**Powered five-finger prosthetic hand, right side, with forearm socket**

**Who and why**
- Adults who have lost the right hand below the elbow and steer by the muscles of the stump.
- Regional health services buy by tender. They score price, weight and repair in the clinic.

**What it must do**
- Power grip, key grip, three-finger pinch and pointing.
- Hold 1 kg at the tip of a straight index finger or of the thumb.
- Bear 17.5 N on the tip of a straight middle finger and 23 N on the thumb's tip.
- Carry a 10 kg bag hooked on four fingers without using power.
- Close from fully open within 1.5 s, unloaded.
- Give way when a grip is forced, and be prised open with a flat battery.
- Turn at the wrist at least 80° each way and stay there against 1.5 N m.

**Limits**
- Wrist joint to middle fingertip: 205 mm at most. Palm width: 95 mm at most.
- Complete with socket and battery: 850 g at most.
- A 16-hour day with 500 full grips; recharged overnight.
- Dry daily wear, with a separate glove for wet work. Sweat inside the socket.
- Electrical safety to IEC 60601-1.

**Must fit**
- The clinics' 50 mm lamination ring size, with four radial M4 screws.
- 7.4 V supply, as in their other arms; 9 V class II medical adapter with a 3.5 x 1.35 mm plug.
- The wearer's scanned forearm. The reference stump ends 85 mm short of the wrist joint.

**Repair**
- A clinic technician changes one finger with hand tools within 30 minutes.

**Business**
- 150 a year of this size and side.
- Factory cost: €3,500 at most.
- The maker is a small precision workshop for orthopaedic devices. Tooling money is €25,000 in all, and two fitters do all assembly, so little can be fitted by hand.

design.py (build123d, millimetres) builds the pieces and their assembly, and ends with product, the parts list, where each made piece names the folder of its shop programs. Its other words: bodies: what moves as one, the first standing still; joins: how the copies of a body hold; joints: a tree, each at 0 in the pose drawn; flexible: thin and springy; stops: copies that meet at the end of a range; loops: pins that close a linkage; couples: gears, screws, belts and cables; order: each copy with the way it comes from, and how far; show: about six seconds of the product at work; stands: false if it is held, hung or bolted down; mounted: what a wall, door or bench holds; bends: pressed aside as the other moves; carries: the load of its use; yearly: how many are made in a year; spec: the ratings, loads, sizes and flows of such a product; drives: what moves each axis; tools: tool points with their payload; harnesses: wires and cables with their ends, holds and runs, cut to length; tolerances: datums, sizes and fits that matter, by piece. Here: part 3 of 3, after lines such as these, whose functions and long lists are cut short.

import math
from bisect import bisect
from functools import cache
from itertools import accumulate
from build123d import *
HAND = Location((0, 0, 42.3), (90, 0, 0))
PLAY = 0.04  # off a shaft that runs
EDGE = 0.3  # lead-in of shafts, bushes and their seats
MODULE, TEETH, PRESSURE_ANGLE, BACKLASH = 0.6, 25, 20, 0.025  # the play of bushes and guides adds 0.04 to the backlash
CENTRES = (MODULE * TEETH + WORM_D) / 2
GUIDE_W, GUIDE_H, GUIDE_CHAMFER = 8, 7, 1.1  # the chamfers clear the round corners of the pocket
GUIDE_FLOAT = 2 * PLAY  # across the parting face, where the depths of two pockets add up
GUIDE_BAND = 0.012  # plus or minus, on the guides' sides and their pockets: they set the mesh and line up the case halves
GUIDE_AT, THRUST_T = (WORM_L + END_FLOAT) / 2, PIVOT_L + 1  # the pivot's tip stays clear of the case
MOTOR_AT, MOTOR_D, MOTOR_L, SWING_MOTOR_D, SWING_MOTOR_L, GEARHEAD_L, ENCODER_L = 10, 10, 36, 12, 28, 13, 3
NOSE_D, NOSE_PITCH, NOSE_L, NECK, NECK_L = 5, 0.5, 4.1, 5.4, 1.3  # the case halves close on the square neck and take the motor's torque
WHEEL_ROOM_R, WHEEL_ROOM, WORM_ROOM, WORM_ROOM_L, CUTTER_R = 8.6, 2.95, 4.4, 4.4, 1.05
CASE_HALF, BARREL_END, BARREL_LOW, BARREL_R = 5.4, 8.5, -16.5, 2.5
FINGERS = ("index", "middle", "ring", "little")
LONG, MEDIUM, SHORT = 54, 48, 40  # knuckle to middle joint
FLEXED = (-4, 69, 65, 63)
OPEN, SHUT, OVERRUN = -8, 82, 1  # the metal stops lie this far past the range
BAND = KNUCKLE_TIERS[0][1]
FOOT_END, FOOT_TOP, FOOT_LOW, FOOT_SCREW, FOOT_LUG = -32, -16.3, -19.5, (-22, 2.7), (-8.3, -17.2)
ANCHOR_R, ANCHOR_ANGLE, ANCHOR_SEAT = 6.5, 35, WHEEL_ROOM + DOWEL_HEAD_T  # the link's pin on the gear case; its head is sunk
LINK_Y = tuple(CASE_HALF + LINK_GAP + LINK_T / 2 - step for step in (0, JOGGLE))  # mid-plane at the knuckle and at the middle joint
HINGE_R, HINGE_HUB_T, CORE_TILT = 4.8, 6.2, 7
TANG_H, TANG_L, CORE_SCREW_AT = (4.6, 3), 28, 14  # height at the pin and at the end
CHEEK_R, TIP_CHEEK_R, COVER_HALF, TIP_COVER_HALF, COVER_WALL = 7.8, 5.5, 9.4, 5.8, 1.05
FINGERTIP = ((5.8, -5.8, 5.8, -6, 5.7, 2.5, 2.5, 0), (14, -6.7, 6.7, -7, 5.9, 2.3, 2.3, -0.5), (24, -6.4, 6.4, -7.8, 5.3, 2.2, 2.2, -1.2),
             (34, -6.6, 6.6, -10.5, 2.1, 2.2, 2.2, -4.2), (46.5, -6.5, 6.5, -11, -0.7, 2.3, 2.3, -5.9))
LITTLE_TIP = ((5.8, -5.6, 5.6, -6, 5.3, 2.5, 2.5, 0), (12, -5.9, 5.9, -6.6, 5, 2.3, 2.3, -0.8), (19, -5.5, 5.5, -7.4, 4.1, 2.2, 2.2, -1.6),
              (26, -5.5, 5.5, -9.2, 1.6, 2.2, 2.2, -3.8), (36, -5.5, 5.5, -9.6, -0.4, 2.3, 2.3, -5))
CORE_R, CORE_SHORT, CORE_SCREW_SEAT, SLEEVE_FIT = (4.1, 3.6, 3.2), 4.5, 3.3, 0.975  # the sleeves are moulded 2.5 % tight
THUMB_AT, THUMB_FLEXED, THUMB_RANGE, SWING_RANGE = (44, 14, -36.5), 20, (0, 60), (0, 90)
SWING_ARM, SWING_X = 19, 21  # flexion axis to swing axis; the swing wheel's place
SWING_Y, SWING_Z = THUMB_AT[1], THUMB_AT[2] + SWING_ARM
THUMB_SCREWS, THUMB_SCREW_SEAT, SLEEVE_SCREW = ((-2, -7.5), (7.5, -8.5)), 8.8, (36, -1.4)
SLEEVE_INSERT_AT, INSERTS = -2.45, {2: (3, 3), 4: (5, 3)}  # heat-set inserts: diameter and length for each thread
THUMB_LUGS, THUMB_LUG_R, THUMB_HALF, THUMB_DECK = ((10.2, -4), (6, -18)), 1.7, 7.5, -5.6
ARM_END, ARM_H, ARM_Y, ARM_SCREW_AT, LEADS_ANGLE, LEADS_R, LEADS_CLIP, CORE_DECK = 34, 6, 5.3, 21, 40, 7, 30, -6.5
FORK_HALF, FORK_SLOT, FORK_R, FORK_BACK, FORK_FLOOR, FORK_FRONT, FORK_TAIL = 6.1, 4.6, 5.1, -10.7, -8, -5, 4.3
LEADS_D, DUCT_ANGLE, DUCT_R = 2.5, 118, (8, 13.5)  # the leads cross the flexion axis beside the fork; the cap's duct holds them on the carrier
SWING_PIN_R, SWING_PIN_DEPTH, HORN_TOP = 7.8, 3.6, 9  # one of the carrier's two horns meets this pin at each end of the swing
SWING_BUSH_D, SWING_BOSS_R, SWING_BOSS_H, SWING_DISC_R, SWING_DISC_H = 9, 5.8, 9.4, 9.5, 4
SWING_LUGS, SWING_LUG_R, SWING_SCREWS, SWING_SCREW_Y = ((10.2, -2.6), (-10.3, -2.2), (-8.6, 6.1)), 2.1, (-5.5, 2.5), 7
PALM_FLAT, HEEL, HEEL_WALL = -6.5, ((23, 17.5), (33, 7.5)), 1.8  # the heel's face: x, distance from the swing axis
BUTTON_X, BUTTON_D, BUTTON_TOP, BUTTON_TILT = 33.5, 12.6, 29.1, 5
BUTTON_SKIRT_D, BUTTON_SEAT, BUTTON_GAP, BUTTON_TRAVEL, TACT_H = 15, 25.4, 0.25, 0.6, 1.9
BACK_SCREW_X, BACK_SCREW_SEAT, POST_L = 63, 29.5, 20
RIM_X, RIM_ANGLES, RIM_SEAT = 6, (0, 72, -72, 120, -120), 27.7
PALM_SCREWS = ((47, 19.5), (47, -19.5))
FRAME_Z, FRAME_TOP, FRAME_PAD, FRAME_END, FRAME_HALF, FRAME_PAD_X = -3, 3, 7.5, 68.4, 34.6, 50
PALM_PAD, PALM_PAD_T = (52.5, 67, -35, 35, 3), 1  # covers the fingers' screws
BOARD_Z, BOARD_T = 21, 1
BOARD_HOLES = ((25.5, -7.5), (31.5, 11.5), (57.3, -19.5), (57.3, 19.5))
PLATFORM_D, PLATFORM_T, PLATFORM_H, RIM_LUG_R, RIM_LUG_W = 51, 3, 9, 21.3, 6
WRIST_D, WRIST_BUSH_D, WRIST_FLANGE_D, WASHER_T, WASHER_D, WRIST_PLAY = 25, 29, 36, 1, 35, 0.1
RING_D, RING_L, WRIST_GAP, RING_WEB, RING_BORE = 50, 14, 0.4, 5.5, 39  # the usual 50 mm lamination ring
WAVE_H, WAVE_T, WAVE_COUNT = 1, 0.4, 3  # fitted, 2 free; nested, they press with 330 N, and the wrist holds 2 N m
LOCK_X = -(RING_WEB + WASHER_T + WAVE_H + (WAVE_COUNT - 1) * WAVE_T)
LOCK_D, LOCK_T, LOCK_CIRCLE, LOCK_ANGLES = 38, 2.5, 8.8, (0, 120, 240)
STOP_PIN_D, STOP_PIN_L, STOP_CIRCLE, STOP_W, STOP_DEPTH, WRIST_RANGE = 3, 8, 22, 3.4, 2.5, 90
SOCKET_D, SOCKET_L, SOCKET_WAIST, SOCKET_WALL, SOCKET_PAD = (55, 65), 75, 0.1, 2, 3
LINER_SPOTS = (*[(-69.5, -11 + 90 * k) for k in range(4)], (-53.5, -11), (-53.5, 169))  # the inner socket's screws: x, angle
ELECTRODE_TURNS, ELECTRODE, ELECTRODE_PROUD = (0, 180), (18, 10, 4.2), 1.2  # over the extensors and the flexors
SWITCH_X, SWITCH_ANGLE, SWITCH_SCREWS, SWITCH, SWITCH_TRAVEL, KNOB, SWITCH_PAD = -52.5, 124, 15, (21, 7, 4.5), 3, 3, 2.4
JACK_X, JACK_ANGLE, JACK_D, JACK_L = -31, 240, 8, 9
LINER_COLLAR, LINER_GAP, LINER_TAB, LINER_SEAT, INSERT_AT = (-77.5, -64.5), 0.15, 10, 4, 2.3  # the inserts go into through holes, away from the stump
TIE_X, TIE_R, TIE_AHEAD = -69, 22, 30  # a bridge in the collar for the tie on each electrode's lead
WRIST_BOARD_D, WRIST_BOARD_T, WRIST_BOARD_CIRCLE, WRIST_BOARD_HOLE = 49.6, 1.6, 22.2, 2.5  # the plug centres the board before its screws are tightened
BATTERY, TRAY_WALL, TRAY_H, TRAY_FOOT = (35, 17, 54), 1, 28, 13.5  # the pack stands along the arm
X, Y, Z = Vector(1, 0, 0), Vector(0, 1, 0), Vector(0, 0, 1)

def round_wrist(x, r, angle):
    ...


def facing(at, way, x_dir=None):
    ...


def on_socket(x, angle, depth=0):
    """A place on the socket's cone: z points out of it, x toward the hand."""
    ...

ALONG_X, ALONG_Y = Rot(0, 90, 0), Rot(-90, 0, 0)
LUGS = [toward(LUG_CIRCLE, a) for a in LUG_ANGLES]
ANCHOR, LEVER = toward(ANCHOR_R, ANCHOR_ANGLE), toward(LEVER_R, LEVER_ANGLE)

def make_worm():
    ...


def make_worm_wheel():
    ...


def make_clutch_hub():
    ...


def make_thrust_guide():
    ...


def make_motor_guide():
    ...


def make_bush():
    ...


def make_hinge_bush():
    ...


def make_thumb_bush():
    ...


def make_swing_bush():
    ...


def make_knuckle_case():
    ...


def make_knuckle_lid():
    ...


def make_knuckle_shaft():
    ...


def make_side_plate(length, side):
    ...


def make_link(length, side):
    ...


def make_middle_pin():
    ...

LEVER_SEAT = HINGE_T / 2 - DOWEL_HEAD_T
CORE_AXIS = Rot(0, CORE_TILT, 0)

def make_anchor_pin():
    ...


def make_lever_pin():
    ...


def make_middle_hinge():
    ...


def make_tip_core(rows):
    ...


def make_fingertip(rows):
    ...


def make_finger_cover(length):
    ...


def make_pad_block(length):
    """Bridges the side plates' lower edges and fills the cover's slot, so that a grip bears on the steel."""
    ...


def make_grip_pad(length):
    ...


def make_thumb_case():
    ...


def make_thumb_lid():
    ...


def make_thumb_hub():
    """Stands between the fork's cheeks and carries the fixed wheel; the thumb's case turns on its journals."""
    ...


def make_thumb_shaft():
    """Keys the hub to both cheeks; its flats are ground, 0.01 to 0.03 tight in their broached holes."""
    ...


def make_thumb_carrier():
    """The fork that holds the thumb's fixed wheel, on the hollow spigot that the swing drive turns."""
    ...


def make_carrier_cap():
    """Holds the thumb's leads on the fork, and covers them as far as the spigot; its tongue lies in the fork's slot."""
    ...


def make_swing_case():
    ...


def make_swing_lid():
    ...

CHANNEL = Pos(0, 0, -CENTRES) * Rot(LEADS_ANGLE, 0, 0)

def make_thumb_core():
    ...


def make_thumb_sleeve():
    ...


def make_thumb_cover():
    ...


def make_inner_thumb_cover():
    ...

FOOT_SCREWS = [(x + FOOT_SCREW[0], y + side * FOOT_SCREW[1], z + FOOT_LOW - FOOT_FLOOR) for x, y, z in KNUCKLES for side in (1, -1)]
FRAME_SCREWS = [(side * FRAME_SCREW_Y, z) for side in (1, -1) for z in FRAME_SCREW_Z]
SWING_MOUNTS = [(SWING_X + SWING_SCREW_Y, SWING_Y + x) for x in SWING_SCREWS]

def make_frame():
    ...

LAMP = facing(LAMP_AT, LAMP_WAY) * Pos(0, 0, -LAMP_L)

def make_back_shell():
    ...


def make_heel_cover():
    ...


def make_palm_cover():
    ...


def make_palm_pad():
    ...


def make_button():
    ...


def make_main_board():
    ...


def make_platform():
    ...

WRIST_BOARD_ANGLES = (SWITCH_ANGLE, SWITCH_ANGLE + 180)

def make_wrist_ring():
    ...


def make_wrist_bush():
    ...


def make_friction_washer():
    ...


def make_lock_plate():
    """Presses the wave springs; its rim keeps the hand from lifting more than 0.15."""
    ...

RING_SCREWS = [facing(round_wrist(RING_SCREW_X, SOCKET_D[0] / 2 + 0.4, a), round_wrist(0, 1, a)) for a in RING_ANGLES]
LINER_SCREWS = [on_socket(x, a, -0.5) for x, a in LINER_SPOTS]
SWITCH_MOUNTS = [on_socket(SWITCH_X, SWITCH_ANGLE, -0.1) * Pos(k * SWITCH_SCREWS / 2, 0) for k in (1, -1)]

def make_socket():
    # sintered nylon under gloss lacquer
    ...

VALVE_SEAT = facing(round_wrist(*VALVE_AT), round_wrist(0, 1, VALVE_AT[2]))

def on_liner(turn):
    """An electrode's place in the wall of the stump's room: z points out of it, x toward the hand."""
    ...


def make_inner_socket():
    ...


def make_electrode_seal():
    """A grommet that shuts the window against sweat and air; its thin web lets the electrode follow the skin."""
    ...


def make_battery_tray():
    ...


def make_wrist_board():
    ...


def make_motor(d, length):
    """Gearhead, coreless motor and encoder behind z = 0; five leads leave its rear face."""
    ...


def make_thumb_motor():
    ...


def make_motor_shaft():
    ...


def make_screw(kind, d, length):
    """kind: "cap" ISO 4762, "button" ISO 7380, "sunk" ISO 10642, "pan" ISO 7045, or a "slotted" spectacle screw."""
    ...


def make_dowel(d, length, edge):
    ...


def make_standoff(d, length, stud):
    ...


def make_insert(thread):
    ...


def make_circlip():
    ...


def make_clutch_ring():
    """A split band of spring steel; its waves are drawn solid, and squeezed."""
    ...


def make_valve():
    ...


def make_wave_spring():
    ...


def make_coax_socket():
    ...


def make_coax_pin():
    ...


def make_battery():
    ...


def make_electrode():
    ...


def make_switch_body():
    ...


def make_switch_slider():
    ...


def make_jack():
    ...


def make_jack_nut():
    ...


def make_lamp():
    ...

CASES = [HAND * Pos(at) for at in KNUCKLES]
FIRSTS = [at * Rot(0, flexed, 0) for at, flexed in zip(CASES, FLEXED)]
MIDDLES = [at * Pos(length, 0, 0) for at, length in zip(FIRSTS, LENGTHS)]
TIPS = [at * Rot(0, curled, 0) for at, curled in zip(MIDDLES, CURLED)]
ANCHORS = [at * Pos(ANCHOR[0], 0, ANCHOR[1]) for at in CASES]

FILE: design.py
LEVERS = [at * Pos(LEVER[0], 0, LEVER[1]) for at in TIPS]
LINKS = [facing(a.position, (b.position - a.position).cross(Plane(HAND).y_dir), b.position - a.position) for a, b in zip(ANCHORS, LEVERS)]
CARRIER = HAND * Pos(THUMB_AT)
THUMB = CARRIER * Rot(0, THUMB_FLEXED, 0)
LEADS_Y = -FORK_HALF - LEADS_D / 2
DUCT = CARRIER * Rot(0, -DUCT_ANGLE, 0) * Pos(0, LEADS_Y, 0)
SWING = HAND * facing((SWING_X, SWING_Y, SWING_Z), -Z, Y)
GEARS = [*CASES, THUMB * Rot(0, 0, 180), SWING]
TURNS = (*FLEXED, THUMB_FLEXED, 0)  # each wheel against its case

WHEELS = [at * Rot(0, turn, 0) * ALONG_Y for at, turn in zip(GEARS, TURNS)]
WORM_AXES = [at * Pos(0, 0, -CENTRES) * ALONG_X for at in GEARS]
WORMS = [at * Rot(0, 0, TEETH * turn) for at, turn in zip(WORM_AXES, TURNS)]
MOTORS = [at * Pos(0, 0, -MOTOR_AT) for at in WORM_AXES]
MAIN_BOARD = HAND * Pos(0, 0, BOARD_Z)
WRIST_BOARD = HAND * facing(X * -RING_L, -X, round_wrist(0, 1, WRIST_BOARD_ANGLES[0]))
TRAY = WRIST_BOARD * Pos(0, 0, WRIST_BOARD_T)
ELECTRODES = [HAND * on_liner(turn) for turn in ELECTRODE_TURNS]
VALVE = HAND * VALVE_SEAT
POWER_SWITCH = HAND * on_socket(SWITCH_X, SWITCH_ANGLE, SWITCH_PAD)
JACK = HAND * on_socket(JACK_X, JACK_ANGLE, 0.6)


def beside(at, y, *spots, sides=(-1, 1)):
    """Places on both flanks of a digit, y from its middle, with z pointing outward."""
    return [at * facing((x, side * y, z), Y * side) for side in sides for x, z in spots or [(0, 0)]]


LUG_SCREWS = [p for at, lugs in [*[(c, [*LUGS, FOOT_LUG]) for c in CASES], (THUMB, THUMB_LUGS)] for p in beside(at, BAND, *lugs, sides=[1])]
BUSHES = [p for at in (*CASES, SWING) for p in beside(at, WHEEL_ROOM)]
SHELL_SCREWS = [HAND * facing(round_wrist(RIM_X, RIM_SEAT, a), round_wrist(0, 1, a)) for a in RIM_ANGLES]
CORE_SCREWS = [at * CORE_AXIS * facing((CORE_SCREW_AT, CORE_SCREW_SEAT, 0), Y) for at in TIPS] + beside(THUMB, THUMB_HALF + 1.9, (ARM_SCREW_AT, -CENTRES))
CHASSIS_SCREWS = [*[HAND * facing((0.1, y, z), -X) for y, z in FRAME_SCREWS], *[HAND * facing((x, y, PALM_FLAT + 0.1), -Z) for x, y in PALM_SCREWS],
                  *[HAND * facing(round_wrist(LOCK_X - LOCK_T, LOCK_CIRCLE, a), -X) for a in LOCK_ANGLES]]
PAN_SCREWS = beside(THUMB, THUMB_SCREW_SEAT, *THUMB_SCREWS) + [MAIN_BOARD * Pos(x, y, BOARD_T) for x, y in BOARD_HOLES]

if __name__ == "__main__":
    case, lid, shaft, hinge, middle_pin = make_knuckle_case(), make_knuckle_lid(), make_knuckle_shaft(), make_middle_hinge(), make_middle_pin()
    worm, wheel, thrust_guide, motor_guide, plain_bush, hinge_bush = make_worm(), make_worm_wheel(), make_thrust_guide(), make_motor_guide(), make_bush(), make_hinge_bush()
    upper_plate, lower_plate, upper_link, lower_link = make_side_plate(MEDIUM, 1), make_side_plate(MEDIUM, -1), make_link(MEDIUM, 1), make_link(MEDIUM, -1)
    finger_cover, grip_pad, tip_core, fingertip = make_finger_cover(MEDIUM), make_grip_pad(MEDIUM), make_tip_core(FINGERTIP), make_fingertip(FINGERTIP)
    digit_motor, motor_shaft, electrode, insert = make_motor(MOTOR_D, MOTOR_L), make_motor_shaft(), make_electrode(), make_insert(4)
    anchor_pin, lever_pin, stop_pin = make_anchor_pin(), make_lever_pin(), make_dowel(STOP_PIN_D, STOP_PIN_L, EDGE)
    clutch_ring, pad_block, electrode_seal = make_clutch_ring(), make_pad_block(MEDIUM), make_electrode_seal()
    case_screw, liner_screw = make_screw("cap", 2, 8), make_screw("sunk", 4, 6)
    standoff, wave, thumb_bush = make_standoff(2, BOARD_Z - FRAME_TOP, 3), make_wave_spring(), make_thumb_bush()
    lug_screw, pivot_screw, hinge_screw, core_screw = make_screw("slotted", 1.6, 4), make_screw("sunk", 2.5, 6), make_screw("button", 2.5, 4), make_screw("sunk", 2, 4)
    shell_screw, chassis_screw, pan_screw, cap_screw = make_screw("button", 2.5, 6), make_screw("sunk", 2.5, 8), make_screw("pan", 2, 4), make_screw("cap", 2, 6)
    swing_screw, tray_screw, socket_screw, switch_screw = make_screw("cap", 2.5, 8), make_screw("pan", 2, 8), make_screw("sunk", 4, 8), make_screw("sunk", 3, 6)
    assembly = Compound(children=[
        HAND * make_socket(),  # Socket-1
        HAND * make_inner_socket(),  # Inner socket-1
        HAND * make_wrist_ring(),  # Wrist ring-1
        HAND * ALONG_X * make_wrist_bush(),  # Wrist bush-1
        HAND * ALONG_X * Pos(0, 0, -RING_WEB - WASHER_T) * make_friction_washer(),  # Friction washer-1
        *[HAND * ALONG_X * Pos(0, 0, LOCK_X + k * WAVE_T) * wave for k in range(WAVE_COUNT)],  # Wave spring
        HAND * Pos(LOCK_X, 0, 0) * make_lock_plate(),  # Lock plate-1
        HAND * make_platform(),  # Platform-1
        HAND * facing(round_wrist(0.3 - STOP_DEPTH, STOP_CIRCLE, 180), X) * stop_pin,  # Stop pin-1
        SWING * facing((0, SWING_BOSS_H - SWING_PIN_DEPTH, -SWING_PIN_R), Y) * make_dowel(STOP_PIN_D, STOP_PIN_L, EDGE),  # Swing pin-1
        HAND * make_frame(),  # Frame-1
        HAND * make_back_shell(),  # Back shell-1
        HAND * make_heel_cover(),  # Heel cover-1
        HAND * make_palm_cover(),  # Palm cover-1
        HAND * Pos(0, 0, PALM_FLAT - PALM_PAD_T) * make_palm_pad(),  # Palm pad-1
        HAND * Pos(BUTTON_X, 0, 0) * make_button(),  # Button-1
        *[at * case for at in CASES],  # Knuckle case
        *[at * lid for at in CASES],  # Knuckle lid
        *[at * shaft for at in WHEELS[:4]],  # Knuckle shaft
        *[at * wheel for at in WHEELS],  # Worm wheel
        *[at * clutch_ring for at in WHEELS],  # Clutch ring
        WHEELS[4] * make_thumb_hub(),  # Thumb hub-1
        WHEELS[5] * make_clutch_hub(),  # Clutch hub-1
        *[at * worm for at in WORMS],  # Worm
        *[at * Pos(0, 0, GUIDE_AT) * thrust_guide for at in WORM_AXES],  # Thrust guide
        *[at * Rot(180, 0, 0) * Pos(0, 0, GUIDE_AT) * motor_guide for at in WORM_AXES],  # Motor guide
        *[at * plain_bush for at in BUSHES[:-1]],  # Bush
        BUSHES[-1] * make_swing_bush(),  # Swing bush-1
        *[at * thumb_bush for at in beside(THUMB, WHEEL_ROOM)],  # Thumb bush
        *[at * upper_plate for at in FIRSTS[::2]],  # Upper side plate
        *[at * lower_plate for at in FIRSTS[::2]],  # Lower side plate
        FIRSTS[1] * make_side_plate(LONG, 1),  # Upper side plate long-1
        FIRSTS[1] * make_side_plate(LONG, -1),  # Lower side plate long-1
        FIRSTS[3] * make_side_plate(SHORT, 1),  # Upper side plate short-1
        FIRSTS[3] * make_side_plate(SHORT, -1),  # Lower side plate short-1
        *[at * upper_link for at in LINKS[::2]],  # Upper link
        *[at * lower_link for at in LINKS[::2]],  # Lower link
        LINKS[1] * make_link(LONG, 1),  # Upper link long-1
        LINKS[1] * make_link(LONG, -1),  # Lower link long-1
        LINKS[3] * make_link(SHORT, 1),  # Upper link short-1
        LINKS[3] * make_link(SHORT, -1),  # Lower link short-1
        *[at * finger_cover for at in FIRSTS[::2]],  # Finger cover
        FIRSTS[1] * make_finger_cover(LONG),  # Finger cover long-1
        FIRSTS[3] * make_finger_cover(SHORT),  # Finger cover short-1
        *[at * pad_block for at in FIRSTS[::2]],  # Pad block
        FIRSTS[1] * make_pad_block(LONG),  # Pad block long-1
        FIRSTS[3] * make_pad_block(SHORT),  # Pad block short-1
        *[at * grip_pad for at in FIRSTS[::2]],  # Grip pad
        FIRSTS[1] * make_grip_pad(LONG),  # Grip pad long-1
        FIRSTS[3] * make_grip_pad(SHORT),  # Grip pad short-1
        *[at * ALONG_Y * middle_pin for at in MIDDLES],  # Middle pin
        *[at * hinge for at in TIPS],  # Middle hinge
        *[at * ALONG_Y * Pos(0, 0, -HINGE_HUB_T / 2) * hinge_bush for at in TIPS],  # Hinge bush
        *[at * tip_core for at in TIPS[:3]],  # Tip core
        TIPS[3] * make_tip_core(LITTLE_TIP),  # Tip core short-1
        *[at * fingertip for at in TIPS[:3]],  # Fingertip
        TIPS[3] * make_fingertip(LITTLE_TIP),  # Fingertip short-1
        SWING * make_swing_case(),  # Swing case-1
        SWING * make_swing_lid(),  # Swing lid-1
        CARRIER * make_thumb_carrier(),  # Thumb carrier-1
        CARRIER * make_carrier_cap(),  # Carrier cap-1
        SWING * facing(Y * (-CASE_HALF - 0.15), -Y, X) * make_circlip(),  # Circlip-1
        WHEELS[4] * make_thumb_shaft(),  # Thumb shaft-1
        THUMB * make_thumb_case(),  # Thumb case-1
        THUMB * make_thumb_lid(),  # Thumb lid-1
        THUMB * make_thumb_core(),  # Thumb core-1
        THUMB * make_thumb_cover(),  # Outer thumb cover-1
        THUMB * make_inner_thumb_cover(),  # Inner thumb cover-1
        THUMB * make_thumb_sleeve(),  # Thumb sleeve-1
        *[at * digit_motor for at in MOTORS[:4]],  # Digit motor
        *[at * Pos(0, 0, -MOTOR_AT) * motor_shaft for at in WORMS[:4]],  # Digit motor shaft
        MOTORS[4] * make_thumb_motor(),  # Thumb motor-1
        WORMS[4] * Pos(0, 0, -MOTOR_AT) * motor_shaft,  # Thumb motor shaft-1
        MOTORS[5] * make_motor(SWING_MOTOR_D, SWING_MOTOR_L),  # Swing motor-1
        WORMS[5] * Pos(0, 0, -MOTOR_AT) * motor_shaft,  # Swing motor shaft-1
        MAIN_BOARD * make_main_board(),  # Main board-1
        HAND * LAMP * make_lamp(),  # Lamp-1
        HAND * ALONG_X * make_coax_socket(),  # Coaxial socket-1
        HAND * facing((0, 0, 0), X, round_wrist(0, 1, WRIST_BOARD_ANGLES[0])) * make_coax_pin(),  # Coaxial pin-1
        WRIST_BOARD * make_wrist_board(),  # Wrist board-1
        TRAY * make_battery_tray(),  # Battery tray-1
        TRAY * Pos(0, 0, TRAY_WALL) * make_battery(),  # Battery-1
        *[at * electrode for at in ELECTRODES],  # Electrode
        *[at * electrode_seal for at in ELECTRODES],  # Electrode seal
        VALVE * make_valve(),  # Socket valve-1
        POWER_SWITCH * make_switch_body(),  # Switch-1
        POWER_SWITCH * Pos(SWITCH_TRAVEL / 2, 0, 0) * make_switch_slider(),  # Switch slider-1
        JACK * make_jack(),  # Charging jack-1
        HAND * on_socket(JACK_X, JACK_ANGLE, SOCKET_PAD) * make_jack_nut(),  # Jack nut-1
        *[p * anchor_pin for at in CASES for p in beside(at, ANCHOR_SEAT, ANCHOR)],  # Anchor pin
        *[at * ALONG_Y * Pos(0, 0, -LEVER_SEAT) * lever_pin for at in LEVERS],  # Lever pin
        *[HAND * Pos(x, y, FRAME_TOP) * standoff for x, y in BOARD_HOLES],  # Board standoff
        HAND * Pos(BACK_SCREW_X, 0, FRAME_PAD) * make_standoff(2.5, POST_L, 6),  # Shell standoff-1
        *[HAND * on_socket(x, a, INSERT_AT) * insert for x, a in LINER_SPOTS],  # Insert
        *[at * lug_screw for at in LUG_SCREWS],  # Lug screw
        *[p * pivot_screw for at in FIRSTS for p in beside(at, COVER_HALF)],  # Pivot screw
        *[p * hinge_screw for at in MIDDLES for p in beside(at, TIP_COVER_HALF)],  # Hinge screw
        *[at * core_screw for at in CORE_SCREWS],  # Core screw
        *[at * shell_screw for at in SHELL_SCREWS],  # Shell screw
        HAND * Pos(BACK_SCREW_X, 0, BACK_SCREW_SEAT) * make_screw("pan", 2.5, 6),  # Back screw-1
        *[at * chassis_screw for at in CHASSIS_SCREWS],  # Chassis screw
        *[at * pan_screw for at in PAN_SCREWS],  # Pan screw
        *[HAND * facing(at, -Z) * cap_screw for at in FOOT_SCREWS],  # Cap screw
        *[at * case_screw for at in beside(SWING, SWING_DISC_H, *SWING_LUGS, sides=[-1])],  # Case screw
        *[HAND * Pos(x, y, FRAME_TOP) * swing_screw for x, y in SWING_MOUNTS],  # Swing screw
        *[TRAY * Pos(k * WRIST_BOARD_CIRCLE, 0, 2 * TRAY_WALL) * tray_screw for k in (1, -1)],  # Tray screw
        *[HAND * at * socket_screw for at in RING_SCREWS],  # Socket screw
        *[HAND * at * liner_screw for at in LINER_SCREWS],  # Liner screw
        *[HAND * at * switch_screw for at in SWITCH_MOUNTS],  # Switch screw
        THUMB * Pos(SLEEVE_SCREW[0], 0, SLEEVE_SCREW[1]) * make_screw("pan", 2, 4),  # Sleeve screw-1
        THUMB * Pos(SLEEVE_SCREW[0], 0, SLEEVE_INSERT_AT) * make_insert(2),  # Sleeve insert-1
    ])


# ---------------------------------------------------------------- product
def point(at, *p):
    return [round(v, 4) for v in (at * Pos(*(p or (0, 0, 0)))).position]


def way(at, v):
    return [round(c, 6) for c in (at * Pos(v)).position - at.position]


def copies(name, *numbers):
    return [f"{name}-{n}" for n in numbers]


def put(names, at, v, travel=20):
    return {"put": [names] if isinstance(names, str) else names, "from": way(at, v), "travel": travel}


def group(name, first, *steps):
    return {"group": name, "steps": [{"put": [first]}, *steps]}


def sized(name, k):
    return name + ("-1", " long-1", "-2", " short-1")[k]


def tipped(name, k):
    return name + ("-1", "-2", "-3", " short-1")[k]


AXES = (*FINGERS, "thumb", "swing")
MOTOR_COPIES = [*copies("Digit motor", 1, 2, 3, 4), "Thumb motor-1", "Swing motor-1"]
ROTOR_COPIES = [*copies("Digit motor shaft", 1, 2, 3, 4), "Thumb motor shaft-1", "Swing motor shaft-1"]
COLLAR_COPIES = [*copies("Knuckle shaft", 1, 2, 3, 4), "Thumb hub-1", "Clutch hub-1"]
WAVE_COPIES = copies("Wave spring", *range(1, WAVE_COUNT + 1))
CARRIED_BY = ["palm"] * 4 + ["thumb", "palm"]


def clutch(k):
    """A wheel, pressed over its ring; each is tried for its slipping torque."""
    return group(f"{AXES[k]} clutch", COLLAR_COPIES[k], put(f"Clutch ring-{k + 1}", GEARS[k], Y), put(f"Worm wheel-{k + 1}", GEARS[k], Y))


def gear_set(k):
    """Worm, guides and motor, meshed with their wheel. The motor is screwed in until its neck lines up with the guide."""
    n, at = k + 1, GEARS[k]
    return group(f"{AXES[k]} gears", f"Worm-{n}", put(f"Thrust guide-{n}", at, X), put(f"Motor guide-{n}", at, -X),
                 put([MOTOR_COPIES[k], ROTOR_COPIES[k]], at, -X), put(f"@{AXES[k]} clutch", at, Z))


def finger_steps(k):
    name, n, low, high, at = FINGERS[k], k + 1, 2 * k + 1, 2 * k + 2, CASES[k]
    return [clutch(k), gear_set(k),
            group(f"{name} lid", f"Knuckle lid-{n}", put(f"Anchor pin-{high}", at, -Y), put(f"Bush-{high}", at, -Y)),
            group(f"{name} hinge", f"Middle hinge-{n}", put([f"Hinge bush-{n}", f"Lever pin-{n}"], at, -Y)),
            group(name, f"Knuckle case-{n}", put(f"Anchor pin-{low}", at, Y), put(f"Bush-{low}", at, Y), put(f"@{name} gears", at, Y),
                  put(f"@{name} lid", at, Y), put(copies("Lug screw", *range(4 * k + 1, 4 * k + 5)), at, Y),
                  put(sized("Lower link", k), at, -Y), put(f"@{name} hinge", at, Y), put(sized("Upper link", k), at, Y), put(f"Middle pin-{n}", at, Y),
                  put(sized("Lower side plate", k), at, -Y), put(sized("Upper side plate", k), at, Y), put(sized("Pad block", k), FIRSTS[k], -Z, 8), put(sized("Finger cover", k), FIRSTS[k], X, 85),
                  put([f"Pivot screw-{low}", f"Hinge screw-{low}"], at, -Y), put([f"Pivot screw-{high}", f"Hinge screw-{high}"], at, Y),
                  put(sized("Grip pad", k), FIRSTS[k], -Z, 10), put(tipped("Tip core", k), TIPS[k] * CORE_AXIS, X), put(f"Core screw-{n}", at, Y),
                  put(tipped("Fingertip", k), TIPS[k] * CORE_AXIS, X, 45))]


def made(material, finish, *names):
    return {name: {"folder": name.lower().replace(" ", "_"), "material": material, "finish": finish} for name in names}


def in_sizes(*names):
    return [name + size for name in names for size in ("", " long", " short")]


def thread(male, d, pitch, z0, z1, x=0):
    return {"male": male, "d": d, "pitch": pitch, "from": [x, 0, z0], "to": [x, 0, z1]}


def guide_sides():
    x, y = (GUIDE_H - PLAY) / 2, (GUIDE_W - GUIDE_FLOAT) / 2
    return {"features": [{"at": [*at, 1], "place": GUIDE_BAND} for at in ((x, 0), (-x, 0), (0, y), (0, -y))]}


def guide_pockets(side):
    """Floors and walls of a case half's two pockets, from its parting face and its bush's seat."""
    x, y = GUIDE_AT + THRUST_T / 2, side * GUIDE_W / 2
    faces = ((y, -CENTRES), (y / 2, -CENTRES - GUIDE_H / 2), (y / 2, -CENTRES + GUIDE_H / 2))
    return {"datums": [[0, 0, BARREL_LOW + 0.5], [0, side * (WHEEL_ROOM + 0.5), 0]], "features": [{"at": [end * x, *at], "place": GUIDE_BAND} for end in (1, -1) for at in faces]}


def joint(name, on, at, axis=Y, **more):
    return {"name": name, "type": "hinge", "on": on, "moves": name, "at": point(at), "axis": way(at, axis), **more}


def grip(fingers, thumb, swing, seconds):
    return {"move": {**{name: to - now for name, to, now in zip(FINGERS, fingers, FLEXED)}, "thumb": thumb - THUMB_FLEXED, "swing": swing}, "seconds": seconds}


# All motors: 40,000 rpm idle at 7.4 V, 1.4 ohm (the 12 mm one 1.2), 1.75 mN m/A above an idle current of 0.05 A; their gearheads pass 70 %.
MOTOR = "coreless planetary gear motor {}, 7.4 V, {}:1, {} rpm idle, {} N m at {} rpm and {} A, {} N m at 1.67 A for a second, square neck, Hall encoder"
DIGIT_MOTOR = MOTOR.format("10 x 36", 125, 320, 0.125, 265, 0.87, 0.25)
THUMB_MOTOR = DIGIT_MOTOR + " with a JST SH header"
SWING_MOTOR = MOTOR.format("12 x 28", 125, 320, 0.138, 270, 0.95, 0.25)
COAX = "six-contact coaxial wrist plug (slip ring), 3 A"
SLIDE_SWITCH = "panel slide switch SPDT, 30 V 3 A, M3 ears 15 apart"
DC_JACK = "DC barrel socket, panel 3.5 x 1.35, M8 short, 12 V 1 A"
STEEL = {"material": "stainless steel 304", "finish": "stainless steel"}
MATTE, RUBBER = "#1d1f25 plastic", "#1b1d21 rubber"


def leads(name, copy, at, out, row, plug, wires, via, after, by="lead", pitch=0.8):
    """The harness from one unit, whose wires leave it at at, to its plug on a board."""
    return {"name": name, "after": after, "runs": [["unit", *via, "plug"]],
            "ends": {"unit": {"on": copy, "by": by, "at": point(at), "out": way(at, out), "row": way(at, row), "pitch": pitch}, "plug": plug},
            "wires": [[net, f"unit.{pin}", f"plug.{pin}", size, amps] for pin, (net, size, amps) in enumerate(wires, 1)]}


def plug_on(board, n, **more):
    return {"board": f"{board} board-1", "ref": f"J{n}", **more}


def led(at, *points):
    return [point(at, *p) for p in points]


def motor_leads(k, via, kind="silicone", by="lead", **more):
    n, (length, amps) = k + 1, (SWING_MOTOR_L, 0.95) if AXES[k] == "swing" else (MOTOR_L, 0.87)
    cores = ((f"M{n}A", 28, "red", amps), (f"M{n}B", 28, "blue", amps), ("HALL_3V3", 32, "orange", 0.01), ("GND", 32, "black", 0.01), (f"HALL{n}", 32, "white", 0.01))
    return leads(f"{AXES[k].capitalize()} motor", MOTOR_COPIES[k], MOTORS[k] * Pos(0, 0, -length), -Z, Y, plug_on("Main", n, keyed="a numbered sleeve", **more),
                 [(net, f"AWG{size} {kind} {colour}", amps) for net, size, colour, amps in cores], via, "Main board-1", by, 1)


def in_socket(*places):
    return led(HAND, *[round_wrist(*p) for p in places])


def electrode_leads(k):
    n, turn = k + 1, ELECTRODE_TURNS[k]
    by = lambda *places: in_socket(*[(x, r, turn + ahead) for x, r, ahead in places])
    via = [62, *by((-112, 30.5, 2), (-100, 29, 10), (-88, 26, 22)), "collar", 95, *by((-60, 22, 45), (-55, 20, 80), (-49, 22, 50), (-46, 23, 10), (-41, 23, -18), (-34, 22, 0))]
    return {**leads(f"Electrode {n}", f"Electrode-{n}", ELECTRODES[k] * Pos(ELECTRODE[0] / 2, 0, 2.5), X, Y, plug_on("Wrist", n + 3, keyed="a numbered sleeve"),
                    [(net, f"AWG32 silicone {colour}", 0.01) for net, colour in (("+3V3", "orange"), (f"EMG{n}", "yellow"), ("AGND", "black"))], via, "Battery-1"),
            "holds": {"collar": {"tie": "Inner socket-1", "at": by((TIE_X, TIE_R - 1, TIE_AHEAD))[0], "along": way(HAND, X)}}}


# Rails: VBAT, 7.4 V and 3 A from the pack through a 3.5 A fuse, the slide switch and the coaxial plug;
#   +3V3 from U5 on the main board, 10 mA; HALL_3V3 from U6, 30 mA, only while the bridges are awake. 80 % of the pack last 16 hours with 560 full grips of 6.6 A s.
#   JACK, 9 V from a class II medical adapter, feeds the wrist board's charger U1, which gives 0.5 A up to 8.4 V, watches the pack's thermistor, and reaches the pack only with the hand switched off.
# Motors, each behind a 12 uH choke and held to a mean of 1.67 A for half a second at most: index and middle on U2 (J1, J2), ring and little on U3 (J3, J4), thumb and swing on U4 (J5, J6).
#   Each motor's lead also carries its Hall encoder to the controller U1, which stops a motor before it reverses it. There are no brakes: the worms lock.
#   U1 reads all six currents and holds their sum to 3 A: the digits close together at 0.2 A each, then squeeze in turn while the others rest on their worms.
# Electrodes: wrist board J4 and J5, the coaxial plug, main board J8, filters, two analogue inputs of U1. Their ground AGND meets GND at U1 only. Lamp: J9.
# Stopping: the slide switch cuts VBAT to all drives; the button on the back puts the bridges to sleep.
HARNESSES = [
    motor_leads(0, [42, *led(HAND, (30, 30, 10), (30, 35.5, 11), (40, 37, 12), (48, 34, 16), (48.6, 29, 19))]),
    motor_leads(1, [42, *led(HAND, (35.5, 12, 13), (35, 18, 10), (33, 24, 12), (33, 30, 16), (37, 30, 18.5))]),
    motor_leads(2, [40, *led(HAND, (33, -11, 11.5), (32, -18, 10), (32, -25, 13), (35, -27, 16.5), (37.4, -24, 19))]),
    motor_leads(3, [40, *led(HAND, (32, -28, 8), (32, -23, 7), (38, -21.5, 11), (44, -25, 15), (48, -27, 17.5), (48.6, -24, 19))]),
    {**motor_leads(4, [], "PTFE flex", "JST SH 5", fitted_in_place=True),  # the leads bend over the flexion axis, and twist along the swing axis
     "holds": {"core": {"by": "Thumb core-1", "at": point(THUMB * CHANNEL, LEADS_CLIP, 0, LEADS_R), "along": way(THUMB, -X), "after": "@thumb core"},
               "fork": {"by": "Carrier cap-1", "at": point(DUCT, sum(DUCT_R) / 2, 0, 0), "along": way(DUCT, X), "after": "Carrier cap-1"},
               "frame": {"tie": "Frame-1", "at": point(HAND, 14, 12.5, 5), "along": way(HAND, X)}},
     "runs": [["unit", 29, *led(THUMB * CHANNEL, (53.5, 0, 3), (48, 0, LEADS_R)), "core"],
              {"via": ["core", 42, *led(THUMB, (20, -4.4, -5.1), (11, -5.6, -3.9), (4, LEADS_Y, -1.8)), point(DUCT, 4, 0, 0), "fork"], "cover": "sleeve"},
              {"via": ["fork", 78, *led(CARRIER, (-5.8, LEADS_Y, 15), (-2, -5, 18.2), (-3.5, -0.7, SWING_ARM), (-11, 0, SWING_ARM), (-29, 0, SWING_ARM)),
                       *led(HAND, (8, 13, -13), (7, 11, -4), (8, 11.5, 3)), "frame"], "cover": "sleeve"},
              ["frame", 36, *led(HAND, (19, 13, 7), (21, 20, 9), (24, 28, 13), (26, 29, 17.5)), "plug"]]},
    motor_leads(5, [36, *led(HAND, (21, -28, -3), (22, -27, 6), (25, -26, 14), (26, -24, 18))]),
    leads("Supply", "Coaxial socket-1", HAND * Pos(PLATFORM_T + 1, -2.5, 0), X, Y, plug_on("Main", 7), [("VBAT", "AWG24 silicone red", 3), ("GND", "AWG24 silicone black", 3)],
          [30, *led(HAND, (11, -3, 4), (8, -2, 14))], "Main board-1", pitch=1.4),
    leads("Muscle signals", "Coaxial socket-1", HAND * Pos(PLATFORM_T + 1, 2.5, 0), X, Y, plug_on("Main", 8),
          [(net, f"AWG32 silicone {colour}", 0.01) for net, colour in (("+3V3", "orange"), ("EMG1", "yellow"), ("EMG2", "green"), ("AGND", "black"))],
          [30, *led(HAND, (11, 3.5, 4), (8, 6.5, 15))], "Main board-1"),
    leads("Lamp", "Lamp-1", HAND * LAMP * Pos(0, 0, -4), -Z, X, plug_on("Main", 9), [("LAMP_A", "AWG32 silicone red", 0.01), ("GND", "AWG32 silicone black", 0.01)],
          [45, *led(HAND, (24, 28, 8), (18, 24, 9), (13, 19, 15), (13, 13, 21), (17, 14, 23.3))], "Button-1", "solder", 2.5),
    leads("Battery", "Battery-1", TRAY * Pos(10, BATTERY[1] / 2, TRAY_H + 6), Y, X, {"board": "Wrist board-1", "ref": "BT1"},
          [("PACK", "AWG24 silicone red", 3), ("GND", "AWG24 silicone black", 3), ("NTC", "AWG28 silicone white", 0.01)],
          [32, *led(TRAY, (9, 15, 33), (4, 17.5, 25), (0, 16.7, 16))], "Battery-1", pitch=1.4),
    leads("Switch", "Switch-1", POWER_SWITCH * Pos(SWITCH[0] / 2, 0, -2), X, Y, plug_on("Wrist", 2),
          [("CHARGE", "AWG24 silicone yellow", 0.5), ("FUSED", "AWG24 silicone red", 3), ("VBAT", "AWG24 silicone brown", 3)],
          [75, *in_socket((-36.5, 25, 120), (-34.5, 24, 95), (-34, 24.5, 60), (-33, 24.5, 20), (-30, 20, 5), (-30, 18, 30))], "Battery-1", "solder", 2),
    leads("Charging", "Charging jack-1", JACK * Pos(JACK_D / 2, 0, 2 - JACK_L), X, Y, plug_on("Wrist", 3), [("JACK", "AWG28 silicone red", 0.5), ("GND", "AWG28 silicone black", 0.5)],
          [60, *in_socket((-22, 24, 246), (-24, 26, 262), (-32, 25, 280), (-33, 21, 270), (-27, 20, 256))], "Battery-1", "solder", 2),
    *map(electrode_leads, range(2)),
]
product = {
    "name": "Myoelectric five-finger hand with socket",
    "yearly": 150,  # of this size and side; each is fitted to its wearer
    "pieces": {
        **made("PA12", "#121019 paint", "Socket"),
        **made("PA12", MATTE, "Back shell", "Heel cover", "Palm cover", "Outer thumb cover", "Inner thumb cover", "Carrier cap", *in_sizes("Finger cover")),
        **made("PA12", "white paint", "Inner socket"),
        **made("PA12", "dark grey plastic", "Battery tray", "Thumb core", "Tip core", "Tip core short", *in_sizes("Pad block")),
        **made("silicone", RUBBER, "Fingertip", "Fingertip short", "Thumb sleeve", "Electrode seal"),
        **made("silicone", "#52304f rubber", "Button"),
        **made("rubber NBR", RUBBER, "Palm pad", *in_sizes("Grip pad")),
        **made("aluminium 7075-T6", "polished aluminium", "Knuckle case", "Knuckle lid", "Middle hinge"),
        **made("aluminium 7075-T6", "anodised aluminium", "Swing case", "Swing lid"),
        **made("aluminium 7075-T6", "black anodised aluminium", "Thumb carrier", "Thumb case", "Thumb lid"),
        **made("aluminium 6061-T6", "black anodised aluminium", "Frame"),
        **made("aluminium 6061-T6", "anodised aluminium", "Platform", "Wrist ring", "Lock plate"),
        **made("acetal (POM)", "white plastic", "Wrist bush", "Friction washer"),
        # Hard-drawn bar, yield 450 MPa. One tooth alone is bent with 230 MPa at the drive's peak and 365 when the clutch slips.
        # Two flanks bear on lines 4 long with 390 MPa at the rated torque and 550 at the peak; such a line begins to dent at 750.
        **made("phosphor bronze", "bronze", "Worm wheel"),
        **made("phosphor bronze", "bronze", "Thrust guide", "Motor guide", "Bush", "Hinge bush", "Thumb bush", "Swing bush"),
        **made("alloy steel 42CrMo4", "steel", "Worm", "Knuckle shaft", "Thumb shaft", "Thumb hub", "Clutch hub"),
        **made("stainless steel 303", "stainless steel", "Middle pin"),
        **made("stainless steel 420", "stainless steel", "Anchor pin", "Lever pin"),
        **made("stainless spring steel 301", "polished stainless steel", *in_sizes("Upper side plate", "Lower side plate", "Upper link", "Lower link")),
        **made("FR4", "green", "Main board", "Wrist board"),

        "Digit motor": {"bought": DIGIT_MOTOR, "material": "steel", "finish": "nickel", "grams": 13, "threads": [thread(True, NOSE_D, NOSE_PITCH, NECK_L, NOSE_L)]},
        "Digit motor shaft": {"bought": DIGIT_MOTOR, "material": "steel", "finish": "steel", "grams": 1},
        "Thumb motor": {"bought": THUMB_MOTOR, "material": "steel", "finish": "nickel", "grams": 13, "threads": [thread(True, NOSE_D, NOSE_PITCH, NECK_L, NOSE_L)]},
        "Thumb motor shaft": {"bought": THUMB_MOTOR, "material": "steel", "finish": "steel", "grams": 1},
        "Swing motor": {"bought": SWING_MOTOR, "material": "steel", "finish": "nickel", "grams": 11, "threads": [thread(True, NOSE_D, NOSE_PITCH, NECK_L, NOSE_L)]},
        "Swing motor shaft": {"bought": SWING_MOTOR, "material": "steel", "finish": "steel", "grams": 1},
        "Coaxial socket": {"bought": COAX, "material": "PBT", "finish": "black plastic", "grams": 3},
        "Coaxial pin": {"bought": COAX, "material": "brass", "finish": "gold", "grams": 2},
        "Battery": {"bought": "lithium polymer pack 2S 803450, 7.4 V 1.5 Ah, 3 C, with protection board, balancer and thermistor", "material": "cell in aluminium foil",
                    "finish": "blue plastic", "grams": 58},
        "Electrode": {"bought": "myoelectric electrode with amplifier, potted, for suction sockets, 18 x 10 x 5, 3.3 V, three leads", "material": "ABS", "finish": "grey plastic", "grams": 2},
        "Socket valve": {"bought": "one-way air valve cartridge 7 x 2 for suction sockets, with release stem", "material": "ABS", "finish": "black plastic", "grams": 0.1},
        "Clutch ring": {"bought": "tolerance ring 9 x 10 x 4 for torque limiting, slips at 2.7 N m +-10 %", "material": "stainless spring steel 301", "finish": "stainless steel",
                        "grams": 0.3, "flexible": True},
        "Switch": {"bought": SLIDE_SWITCH, "material": "steel", "finish": "nickel", "grams": 2, "threads": [thread(False, 3, 0.5, 0, -3, k * SWITCH_SCREWS / 2) for k in (1, -1)]},
        "Switch slider": {"bought": SLIDE_SWITCH, "material": "PA6", "finish": "black plastic", "grams": 0.2},
        "Charging jack": {"bought": DC_JACK, "material": "PA6", "finish": "black plastic", "grams": 1, "threads": [thread(True, JACK_D, 0.75, -JACK_L, 0)]},
        "Jack nut": {"bought": "panel nut M8 x 0.75", "material": "brass", "finish": "nickel", "grams": 0.6, "threads": [thread(False, JACK_D, 0.75, -2, 0)]},
        "Lamp": {"bought": "LED 3", "finish": "#ff4050 plastic"},
        "Wave spring": {"bought": "wave spring washer 25 x 35 x 0.4, for 25 mm shaft, 2 free, 110 N at 1", "material": "spring steel", "finish": "bright steel", "grams": 1.4, "flexible": True},
        "Circlip": {"bought": "shaft circlip DIN 471 6 x 0.7, groove 5.7 x 0.8", "material": "spring steel", "finish": "blackened spring steel", "grams": 0.14, "flexible": True},
        "Board standoff": {"bought": "male-female hexagon standoff M2 x 18 + 3, 4 across flats, brass", "material": "brass", "finish": "brass", "grams": 2,
                           "threads": [thread(True, 2, 0.4, 0, -3), thread(False, 2, 0.4, BOARD_Z - FRAME_TOP, BOARD_Z - FRAME_TOP - 6)]},
        "Shell standoff": {"bought": "male-female hexagon standoff M2.5 x 20 + 6, 5 across flats, nylon", "material": "PA6", "finish": "black plastic", "grams": 0.5,  # no metal at the aerial
                           "threads": [thread(True, 2.5, 0.45, 0, -6), thread(False, 2.5, 0.45, POST_L, POST_L - 6)]},
        "Lug screw": {"bought": "spectacle screw M1.6 x 4, head 2.5, slotted, stainless", **STEEL, "grams": 0.09, "threads": [thread(True, 1.6, 0.35, 0, -4)]},
        "Swing pin": {"bought": "hardened dowel pin 3 m6 x 8, steel, ISO 8734", "material": "bearing steel 100Cr6", "finish": "steel", "grams": 0.44},
        "Insert": {"bought": "INSERT M4x3"},
        "Sleeve insert": {"bought": "INSERT M2x3"},
        "Swing screw": {"bought": "ISO4762 M2.5x8 12.9", "material": "steel", "finish": "blackened steel"},  # 1.2 N m, with the case held against the frame's shoulder
        "Sleeve screw": {"bought": "ISO7045 M2x4", **STEEL},
        **{name: {"bought": size, **STEEL} for name, size in (
            ("Stop pin", "ISO2338 3x8"), ("Pivot screw", "ISO10642 M2.5x6"), ("Hinge screw", "ISO7380 M2.5x4"),
            ("Core screw", "ISO10642 M2x4"), ("Shell screw", "ISO7380 M2.5x6"), ("Chassis screw", "ISO10642 M2.5x8"), ("Pan screw", "ISO7045 M2x4"), ("Cap screw", "ISO4762 M2x6"),
            ("Tray screw", "ISO7045 M2x8"), ("Socket screw", "ISO10642 M4x8"), ("Switch screw", "ISO10642 M3x6"),
            ("Case screw", "ISO4762 M2x8"), ("Liner screw", "ISO10642 M4x6"), ("Back screw", "ISO7045 M2.5x6"))},
    },
    "bodies": {
        "socket": ["Socket-1"],
        "power": ["Switch slider-1"],
        "button": ["Button-1"],
        "palm": [*[f"{name}-1" for name in ("Frame", "Platform", "Stop pin", "Lock plate", "Friction washer", "Coaxial socket", "Back shell", "Heel cover", "Palm cover",
                                           "Lamp", "Main board", "Shell standoff", "Swing case", "Swing lid", "Swing bush", "Swing motor", "Swing pin", "Palm pad", "Back screw")],
                 *[c for name in ("Knuckle case", "Knuckle lid", "Digit motor", "Board standoff") for c in copies(name, 1, 2, 3, 4)],
                 *[c for name in ("Thrust guide", "Motor guide") for c in copies(name, 1, 2, 3, 4, 6)], *copies("Bush", *range(1, 10)), *copies("Anchor pin", *range(1, 9)),
                 *copies("Lug screw", *range(1, 17)), *copies("Shell screw", *range(1, 6)), *copies("Chassis screw", *range(1, 10)), *copies("Pan screw", 5, 6, 7, 8),
                 *copies("Cap screw", *range(1, 9)), *copies("Case screw", 1, 2, 3), *copies("Swing screw", 1, 2), *WAVE_COPIES],
        **{name: [*[sized(piece, k) for piece in ("Finger cover", "Upper side plate", "Lower side plate", "Pad block", "Grip pad")], f"Knuckle shaft-{k + 1}", f"Worm wheel-{k + 1}",
                  f"Clutch ring-{k + 1}", f"Middle pin-{k + 1}", *copies("Pivot screw", 2 * k + 1, 2 * k + 2), *copies("Hinge screw", 2 * k + 1, 2 * k + 2)] for k, name in enumerate(FINGERS)},
        **{f"{name} tip": [tipped("Fingertip", k), tipped("Tip core", k), *[f"{piece}-{k + 1}" for piece in ("Middle hinge", "Hinge bush", "Lever pin", "Core screw")]]
           for k, name in enumerate(FINGERS)},
        **{f"{name} {link.lower()}": [sized(link, k)] for k, name in enumerate(FINGERS) for link in ("Lower link", "Upper link")},
        "swing": ["Thumb carrier-1", "Circlip-1", "Thumb shaft-1", "Carrier cap-1", *copies("Worm wheel", 5, 6), *copies("Clutch ring", 5, 6), *COLLAR_COPIES[4:]],
        "thumb": ["Thumb case-1", "Thumb lid-1", "Thumb core-1", "Outer thumb cover-1", "Inner thumb cover-1", "Thumb sleeve-1", "Sleeve screw-1", "Sleeve insert-1", "Thumb motor-1", "Thrust guide-5",
                  "Motor guide-5", *copies("Thumb bush", 1, 2), *copies("Lug screw", 17, 18), *copies("Core screw", 5, 6), *copies("Pan screw", 1, 2, 3, 4)],
        **{f"{name} worm": [f"Worm-{k + 1}", ROTOR_COPIES[k]] for k, name in enumerate(AXES)},
    },
    "joins": [
        *[[f"{piece}-{2 * k + n}", f"{half}-{k + 1}", "press"] for k in range(4) for n, half in ((1, "Knuckle case"), (2, "Knuckle lid")) for piece in ("Bush", "Anchor pin")],
        *[[f"{piece}-{k + 1}", f"Middle hinge-{k + 1}", "press"] for k in range(4) for piece in ("Hinge bush", "Lever pin")],
        *[[f"Clutch ring-{k + 1}", other, "press"] for k, collar in enumerate(COLLAR_COPIES) for other in (collar, f"Worm wheel-{k + 1}")],
        *[[sized(plate, k), f"Knuckle shaft-{k + 1}", "press"] for k in range(4) for plate in ("Upper side plate", "Lower side plate")],
        ["Thumb shaft-1", "Thumb carrier-1", "press"], ["Thumb hub-1", "Thumb shaft-1", "press"], ["Clutch hub-1", "Thumb carrier-1", "press"],
        ["Swing pin-1", "Swing case-1", "press"], ["Carrier cap-1", "Thumb carrier-1", "glue"], ["Socket valve-1", "Inner socket-1", "glue"],
        ["Palm pad-1", "Palm cover-1", "glue"],  # self-adhesive; it is peeled off to change a finger
        *[[f"Electrode seal-{n}", other, "snap"] for n in (1, 2) for other in ("Inner socket-1", f"Electrode-{n}")],
        *[[sized("Grip pad", k), sized(under, k), "glue"] for k in range(4) for under in ("Pad block", "Finger cover")],
        *[[sized("Pad block", k), sized(plate, k), "glue"] for k in range(4) for plate in ("Upper side plate", "Lower side plate")],
        *[[tipped("Fingertip", k), tipped("Tip core", k), "press"] for k in range(4)], ["Thumb sleeve-1", "Thumb core-1", "press"],  # stretched on
        ["Thumb bush-1", "Thumb case-1", "press"], ["Thumb bush-2", "Thumb lid-1", "press"], ["Bush-9", "Swing lid-1", "press"],
        ["Swing bush-1", "Swing case-1", "press"], ["Wrist bush-1", "Wrist ring-1", "press"], ["Stop pin-1", "Platform-1", "press"],
        *[[f"Insert-{n}", "Inner socket-1", "press"] for n in range(1, len(LINER_SPOTS) + 1)], ["Sleeve insert-1", "Thumb core-1", "press"],  # knurled, and melted in
        ["Coaxial socket-1", "Platform-1", "press"],  # on its knurl, which is drawn smooth
        ["Battery-1", "Battery tray-1", "glue"],  # pull-tab tape, so that the pack can be changed
        ["Coaxial pin-1", "Wrist board-1", "solder"], ["Lamp-1", "Back shell-1", "glue"],
    ],
    "joints": [
        joint("wrist", "socket", HAND, X, moves="palm", range=[-WRIST_RANGE, WRIST_RANGE], holds_by=["Friction washer-1", "Wrist ring-1"]),
        *[joint(name, "palm", CASES[k], range=[OPEN - FLEXED[k], SHUT - FLEXED[k]], after={"thumb": 30}) for k, name in enumerate(FINGERS)],
        *[joint(f"{name} tip", name, TIPS[k]) for k, name in enumerate(FINGERS)],
        *[joint(f"{name} {link} link", "palm", ANCHORS[k] * Pos(0, side * LINK_Y[0], 0)) for k, name in enumerate(FINGERS) for link, side in (("lower", -1), ("upper", 1))],
        joint("swing", "palm", SWING, range=list(SWING_RANGE)),
        joint("thumb", "swing", THUMB, range=[a - THUMB_FLEXED for a in THUMB_RANGE], after={"middle": -FLEXED[1]}),
        *[joint(f"{name} worm", CARRIED_BY[k], WORM_AXES[k], Z) for k, name in enumerate(AXES)],
        joint("power", "socket", POWER_SWITCH, X, type="slide", range=[-SWITCH_TRAVEL, 0], holds_by=["Switch-1", "Switch slider-1"]),
        joint("button", "palm", HAND * Pos(BUTTON_X, 0, BUTTON_SEAT), -Z, type="slide", range=[0, BUTTON_TRAVEL]),  # its web and the switch's 4 N dome push it back
    ],
    "stops": [*[{"joint": "wrist", "at": a, "between": ["Stop pin-1", "Wrist ring-1"]} for a in (-WRIST_RANGE, WRIST_RANGE)],
              *[{"joint": "power", "at": a, "between": ["Switch slider-1", "Switch-1"]} for a in (-SWITCH_TRAVEL, 0)],
              {"joint": "button", "at": 0, "between": ["Button-1", "Back shell-1"]}, {"joint": "button", "at": BUTTON_TRAVEL, "between": ["Button-1", "Main board-1"]}],
    "bends": [["Button-1", "Main board-1"]],
    "loops": [{"between": [f"{name} {link} link", f"{name} tip"], "at": point(LEVERS[k], 0, side * LINK_Y[1], 0), "axis": way(HAND, Y)}
              for k, name in enumerate(FINGERS) for link, side in (("lower", -1), ("upper", 1))],
    "couples": [{"follows": f"{name} worm", "drive": name, "ratio": TEETH, "between": [f"Worm-{k + 1}", f"Worm wheel-{k + 1}"]} for k, name in enumerate(AXES)],
    # At the joint: gearhead torque x 25 x what mesh, journals, thrust face and bushes leave at a friction of 0.1. That is 0.28, as the worm's
    # shoulders thrust on the guides. The peak is at the controller's limit of 1.67 A, the speed at the rated torque; idle, a finger shuts in 1.2 s.
    # The encoders find their zero at low current on the metal stops, again at each full opening.
    # Each clutch slips at 2.7 N m, so that a knocked digit gives way, and a grip can be prised open without power.
    "drives": [{"joint": name, "by": [MOTOR_COPIES[k], ROTOR_COPIES[k]], "rated": 0.95 if name == "swing" else 0.86, "peak": 1.7, "speed": 60}
               for k, name in enumerate(AXES)],
    "tools": [{"on": "Fingertip-1", "at": point(TIPS[0], 40, 0, -10), "payload_kg": 1}, {"on": "Thumb sleeve-1", "at": point(THUMB, 75, 0, -2), "payload_kg": 1}],
    "carries": [{"on": [f"Middle hinge-{k + 1}"], "newtons": 25, "way": way(FIRSTS[k], Z)} for k in range(4)],  # 10 kg hooked on four fingers
    "tolerances": {"Thrust guide": guide_sides(), "Motor guide": guide_sides(),
                   **{name: guide_pockets(-1) for name in ("Knuckle case", "Thumb case", "Swing lid")},
                   **{name: guide_pockets(1) for name in ("Knuckle lid", "Thumb lid", "Swing case")}},
    "harnesses": HARNESSES,
    "order": [
        {"put": ["Platform-1"]}, put("Stop pin-1", HAND, -X), put("Coaxial socket-1", HAND, X, 25), put("Frame-1", HAND, X), put(copies("Chassis screw", 1, 2, 3, 4), HAND, -X),
        put([*copies("Board standoff", 1, 2, 3, 4), "Shell standoff-1"], HAND, Z),
        *[step for k, name in enumerate(FINGERS) for step in (*finger_steps(k), put(f"@{name}", HAND, X, 50), put(copies("Cap screw", 2 * k + 1, 2 * k + 2), HAND, -Z, 15))],
        {"put": ["Palm cover-1"], "path": [way(HAND, Z * -19.2), way(HAND, X * -15), way(HAND, Y * 100)]}, put(copies("Chassis screw", 5, 6), HAND, -Z), put("Palm pad-1", HAND, -Z, 5),
        clutch(5), gear_set(5), group("swing lid", "Swing lid-1", put("Bush-9", SWING, Y)),
        group("swing", "Swing case-1", put("Swing bush-1", SWING, -Y), put("Swing pin-1", SWING, Y), put("Thumb carrier-1", SWING, Y, 25), put("@swing gears", SWING, -Y),
              put("@swing lid", SWING, -Y), put(copies("Case screw", 1, 2, 3), SWING, -Y), put("Circlip-1", SWING, -Y)),
        put("@swing", HAND, -Z, 40), put(copies("Swing screw", 1, 2), HAND, Z, 30),
        put("Heel cover-1", HAND, -Z, 50), *[put(f"Shell screw-{n}", SHELL_SCREWS[n - 1], Z) for n in (4, 5)],
        clutch(4), gear_set(4), group("thumb lid", "Thumb lid-1", put("Thumb bush-2", THUMB, -Y)),
        group("thumb", "Thumb case-1", put("Thumb bush-1", THUMB, Y), put("@thumb gears", THUMB, Y), put("@thumb lid", THUMB, Y), put(copies("Lug screw", 17, 18), THUMB, Y)),
        put("@thumb", THUMB, -Z), put("Thumb shaft-1", THUMB, Y),
        put("Main board-1", HAND, Z), put(copies("Pan screw", 5, 6, 7, 8), HAND, Z), put("Carrier cap-1", HAND, X, 10),
        group("thumb core", "Thumb core-1", put("Sleeve insert-1", THUMB, Z)),
        put("@thumb core", THUMB, X, 40), put("Core screw-5", THUMB, -Y, 8), put("Core screw-6", THUMB, Y),
        put("Inner thumb cover-1", THUMB, -Y, 12), put(copies("Pan screw", 1, 2), THUMB, -Y), put("Outer thumb cover-1", THUMB, Y), put(copies("Pan screw", 3, 4), THUMB, Y),
        put("Thumb sleeve-1", THUMB, X, 60), put("Sleeve screw-1", THUMB, Z, 10),
        put("Button-1", HAND, Z), group("back", "Back shell-1", put("Lamp-1", HAND * LAMP, -Z, 10)), put("@back", HAND, Z, 50),
        *[put(f"Shell screw-{n}", SHELL_SCREWS[n - 1], Z) for n in (1, 2, 3)], put("Back screw-1", HAND, Z),
        group("wrist ring", "Wrist ring-1", put("Wrist bush-1", HAND, X)), put("@wrist ring", HAND, -X),
        *[put(name, HAND, -X) for name in ("Friction washer-1", *WAVE_COPIES[::-1], "Lock plate-1", copies("Chassis screw", 7, 8, 9))],
        group("wrist board", "Wrist board-1", put("Coaxial pin-1", HAND, X)),
        *[put(name, HAND, -X) for name in ("@wrist board", "Battery tray-1", copies("Tray screw", 1, 2), "Battery-1")],
        group("inner socket", "Inner socket-1", *[put(f"Insert-{n}", HAND * at, Z) for n, at in enumerate(LINER_SCREWS, 1)], put("Socket valve-1", VALVE, Z),
              *[put(f"{piece}-{n}", at, -Z) for n, at in enumerate(ELECTRODES, 1) for piece in ("Electrode seal", "Electrode")]),
        group("socket", "Socket-1", put(["Switch-1", "Switch slider-1"], POWER_SWITCH, -Z, 12), put(copies("Switch screw", 1, 2), POWER_SWITCH, Z),
              put("Charging jack-1", JACK, Z), put("Jack nut-1", JACK, -Z, 12),
              put("@inner socket", HAND, -X, 50), *[put(f"Liner screw-{n}", HAND * at, Z) for n, at in enumerate(LINER_SCREWS, 1)]),
        put("@socket", HAND, -X, 75), *[put(f"Socket screw-{n}", HAND * at, Z) for n, at in enumerate(RING_SCREWS, 1)],
    ],
    "show": [grip(FLEXED, 55, 0, 0.6), grip((-5, -5, -5, -5), 45, 85, 1.5),  # the hand opens flat
             grip((50, 76, 78, 78), 1, 85, 1.4), grip((-5, -5, -5, -5), 50, 60, 1.4),  # key grip
             grip((10, 10, 40, 40), 35, 9, 0.9), grip((32, 36, 76, 76), 6, 9, 0.65),  # three-finger pinch
             {"move": {"wrist": -50}, "seconds": 0.5}, {"move": {"wrist": 0}, "seconds": 0.5},
             grip((10, 26, 70, 70), 50, 0, 0.8), grip(FLEXED, 50, 0, 0.75), grip(FLEXED, THUMB_FLEXED, 0, 0.5)],  # pointing
    "stands": False, "mounted": ["Inner socket-1"],  # worn on the forearm
    "spec": {"grams": 670, "volts": 7.4,  # an estimate: 470 g of hand and 200 g of socket
             "loads": [{"on": "Tip core-2", "newtons": 17.5, "way": way(TIPS[1], Z), "at": point(TIPS[1] * CORE_AXIS, 39, 0, 0)},
                       {"on": "Thumb core-1", "newtons": 23, "way": way(THUMB, -Z), "at": point(THUMB, 74, 0, -CENTRES)}]},
}
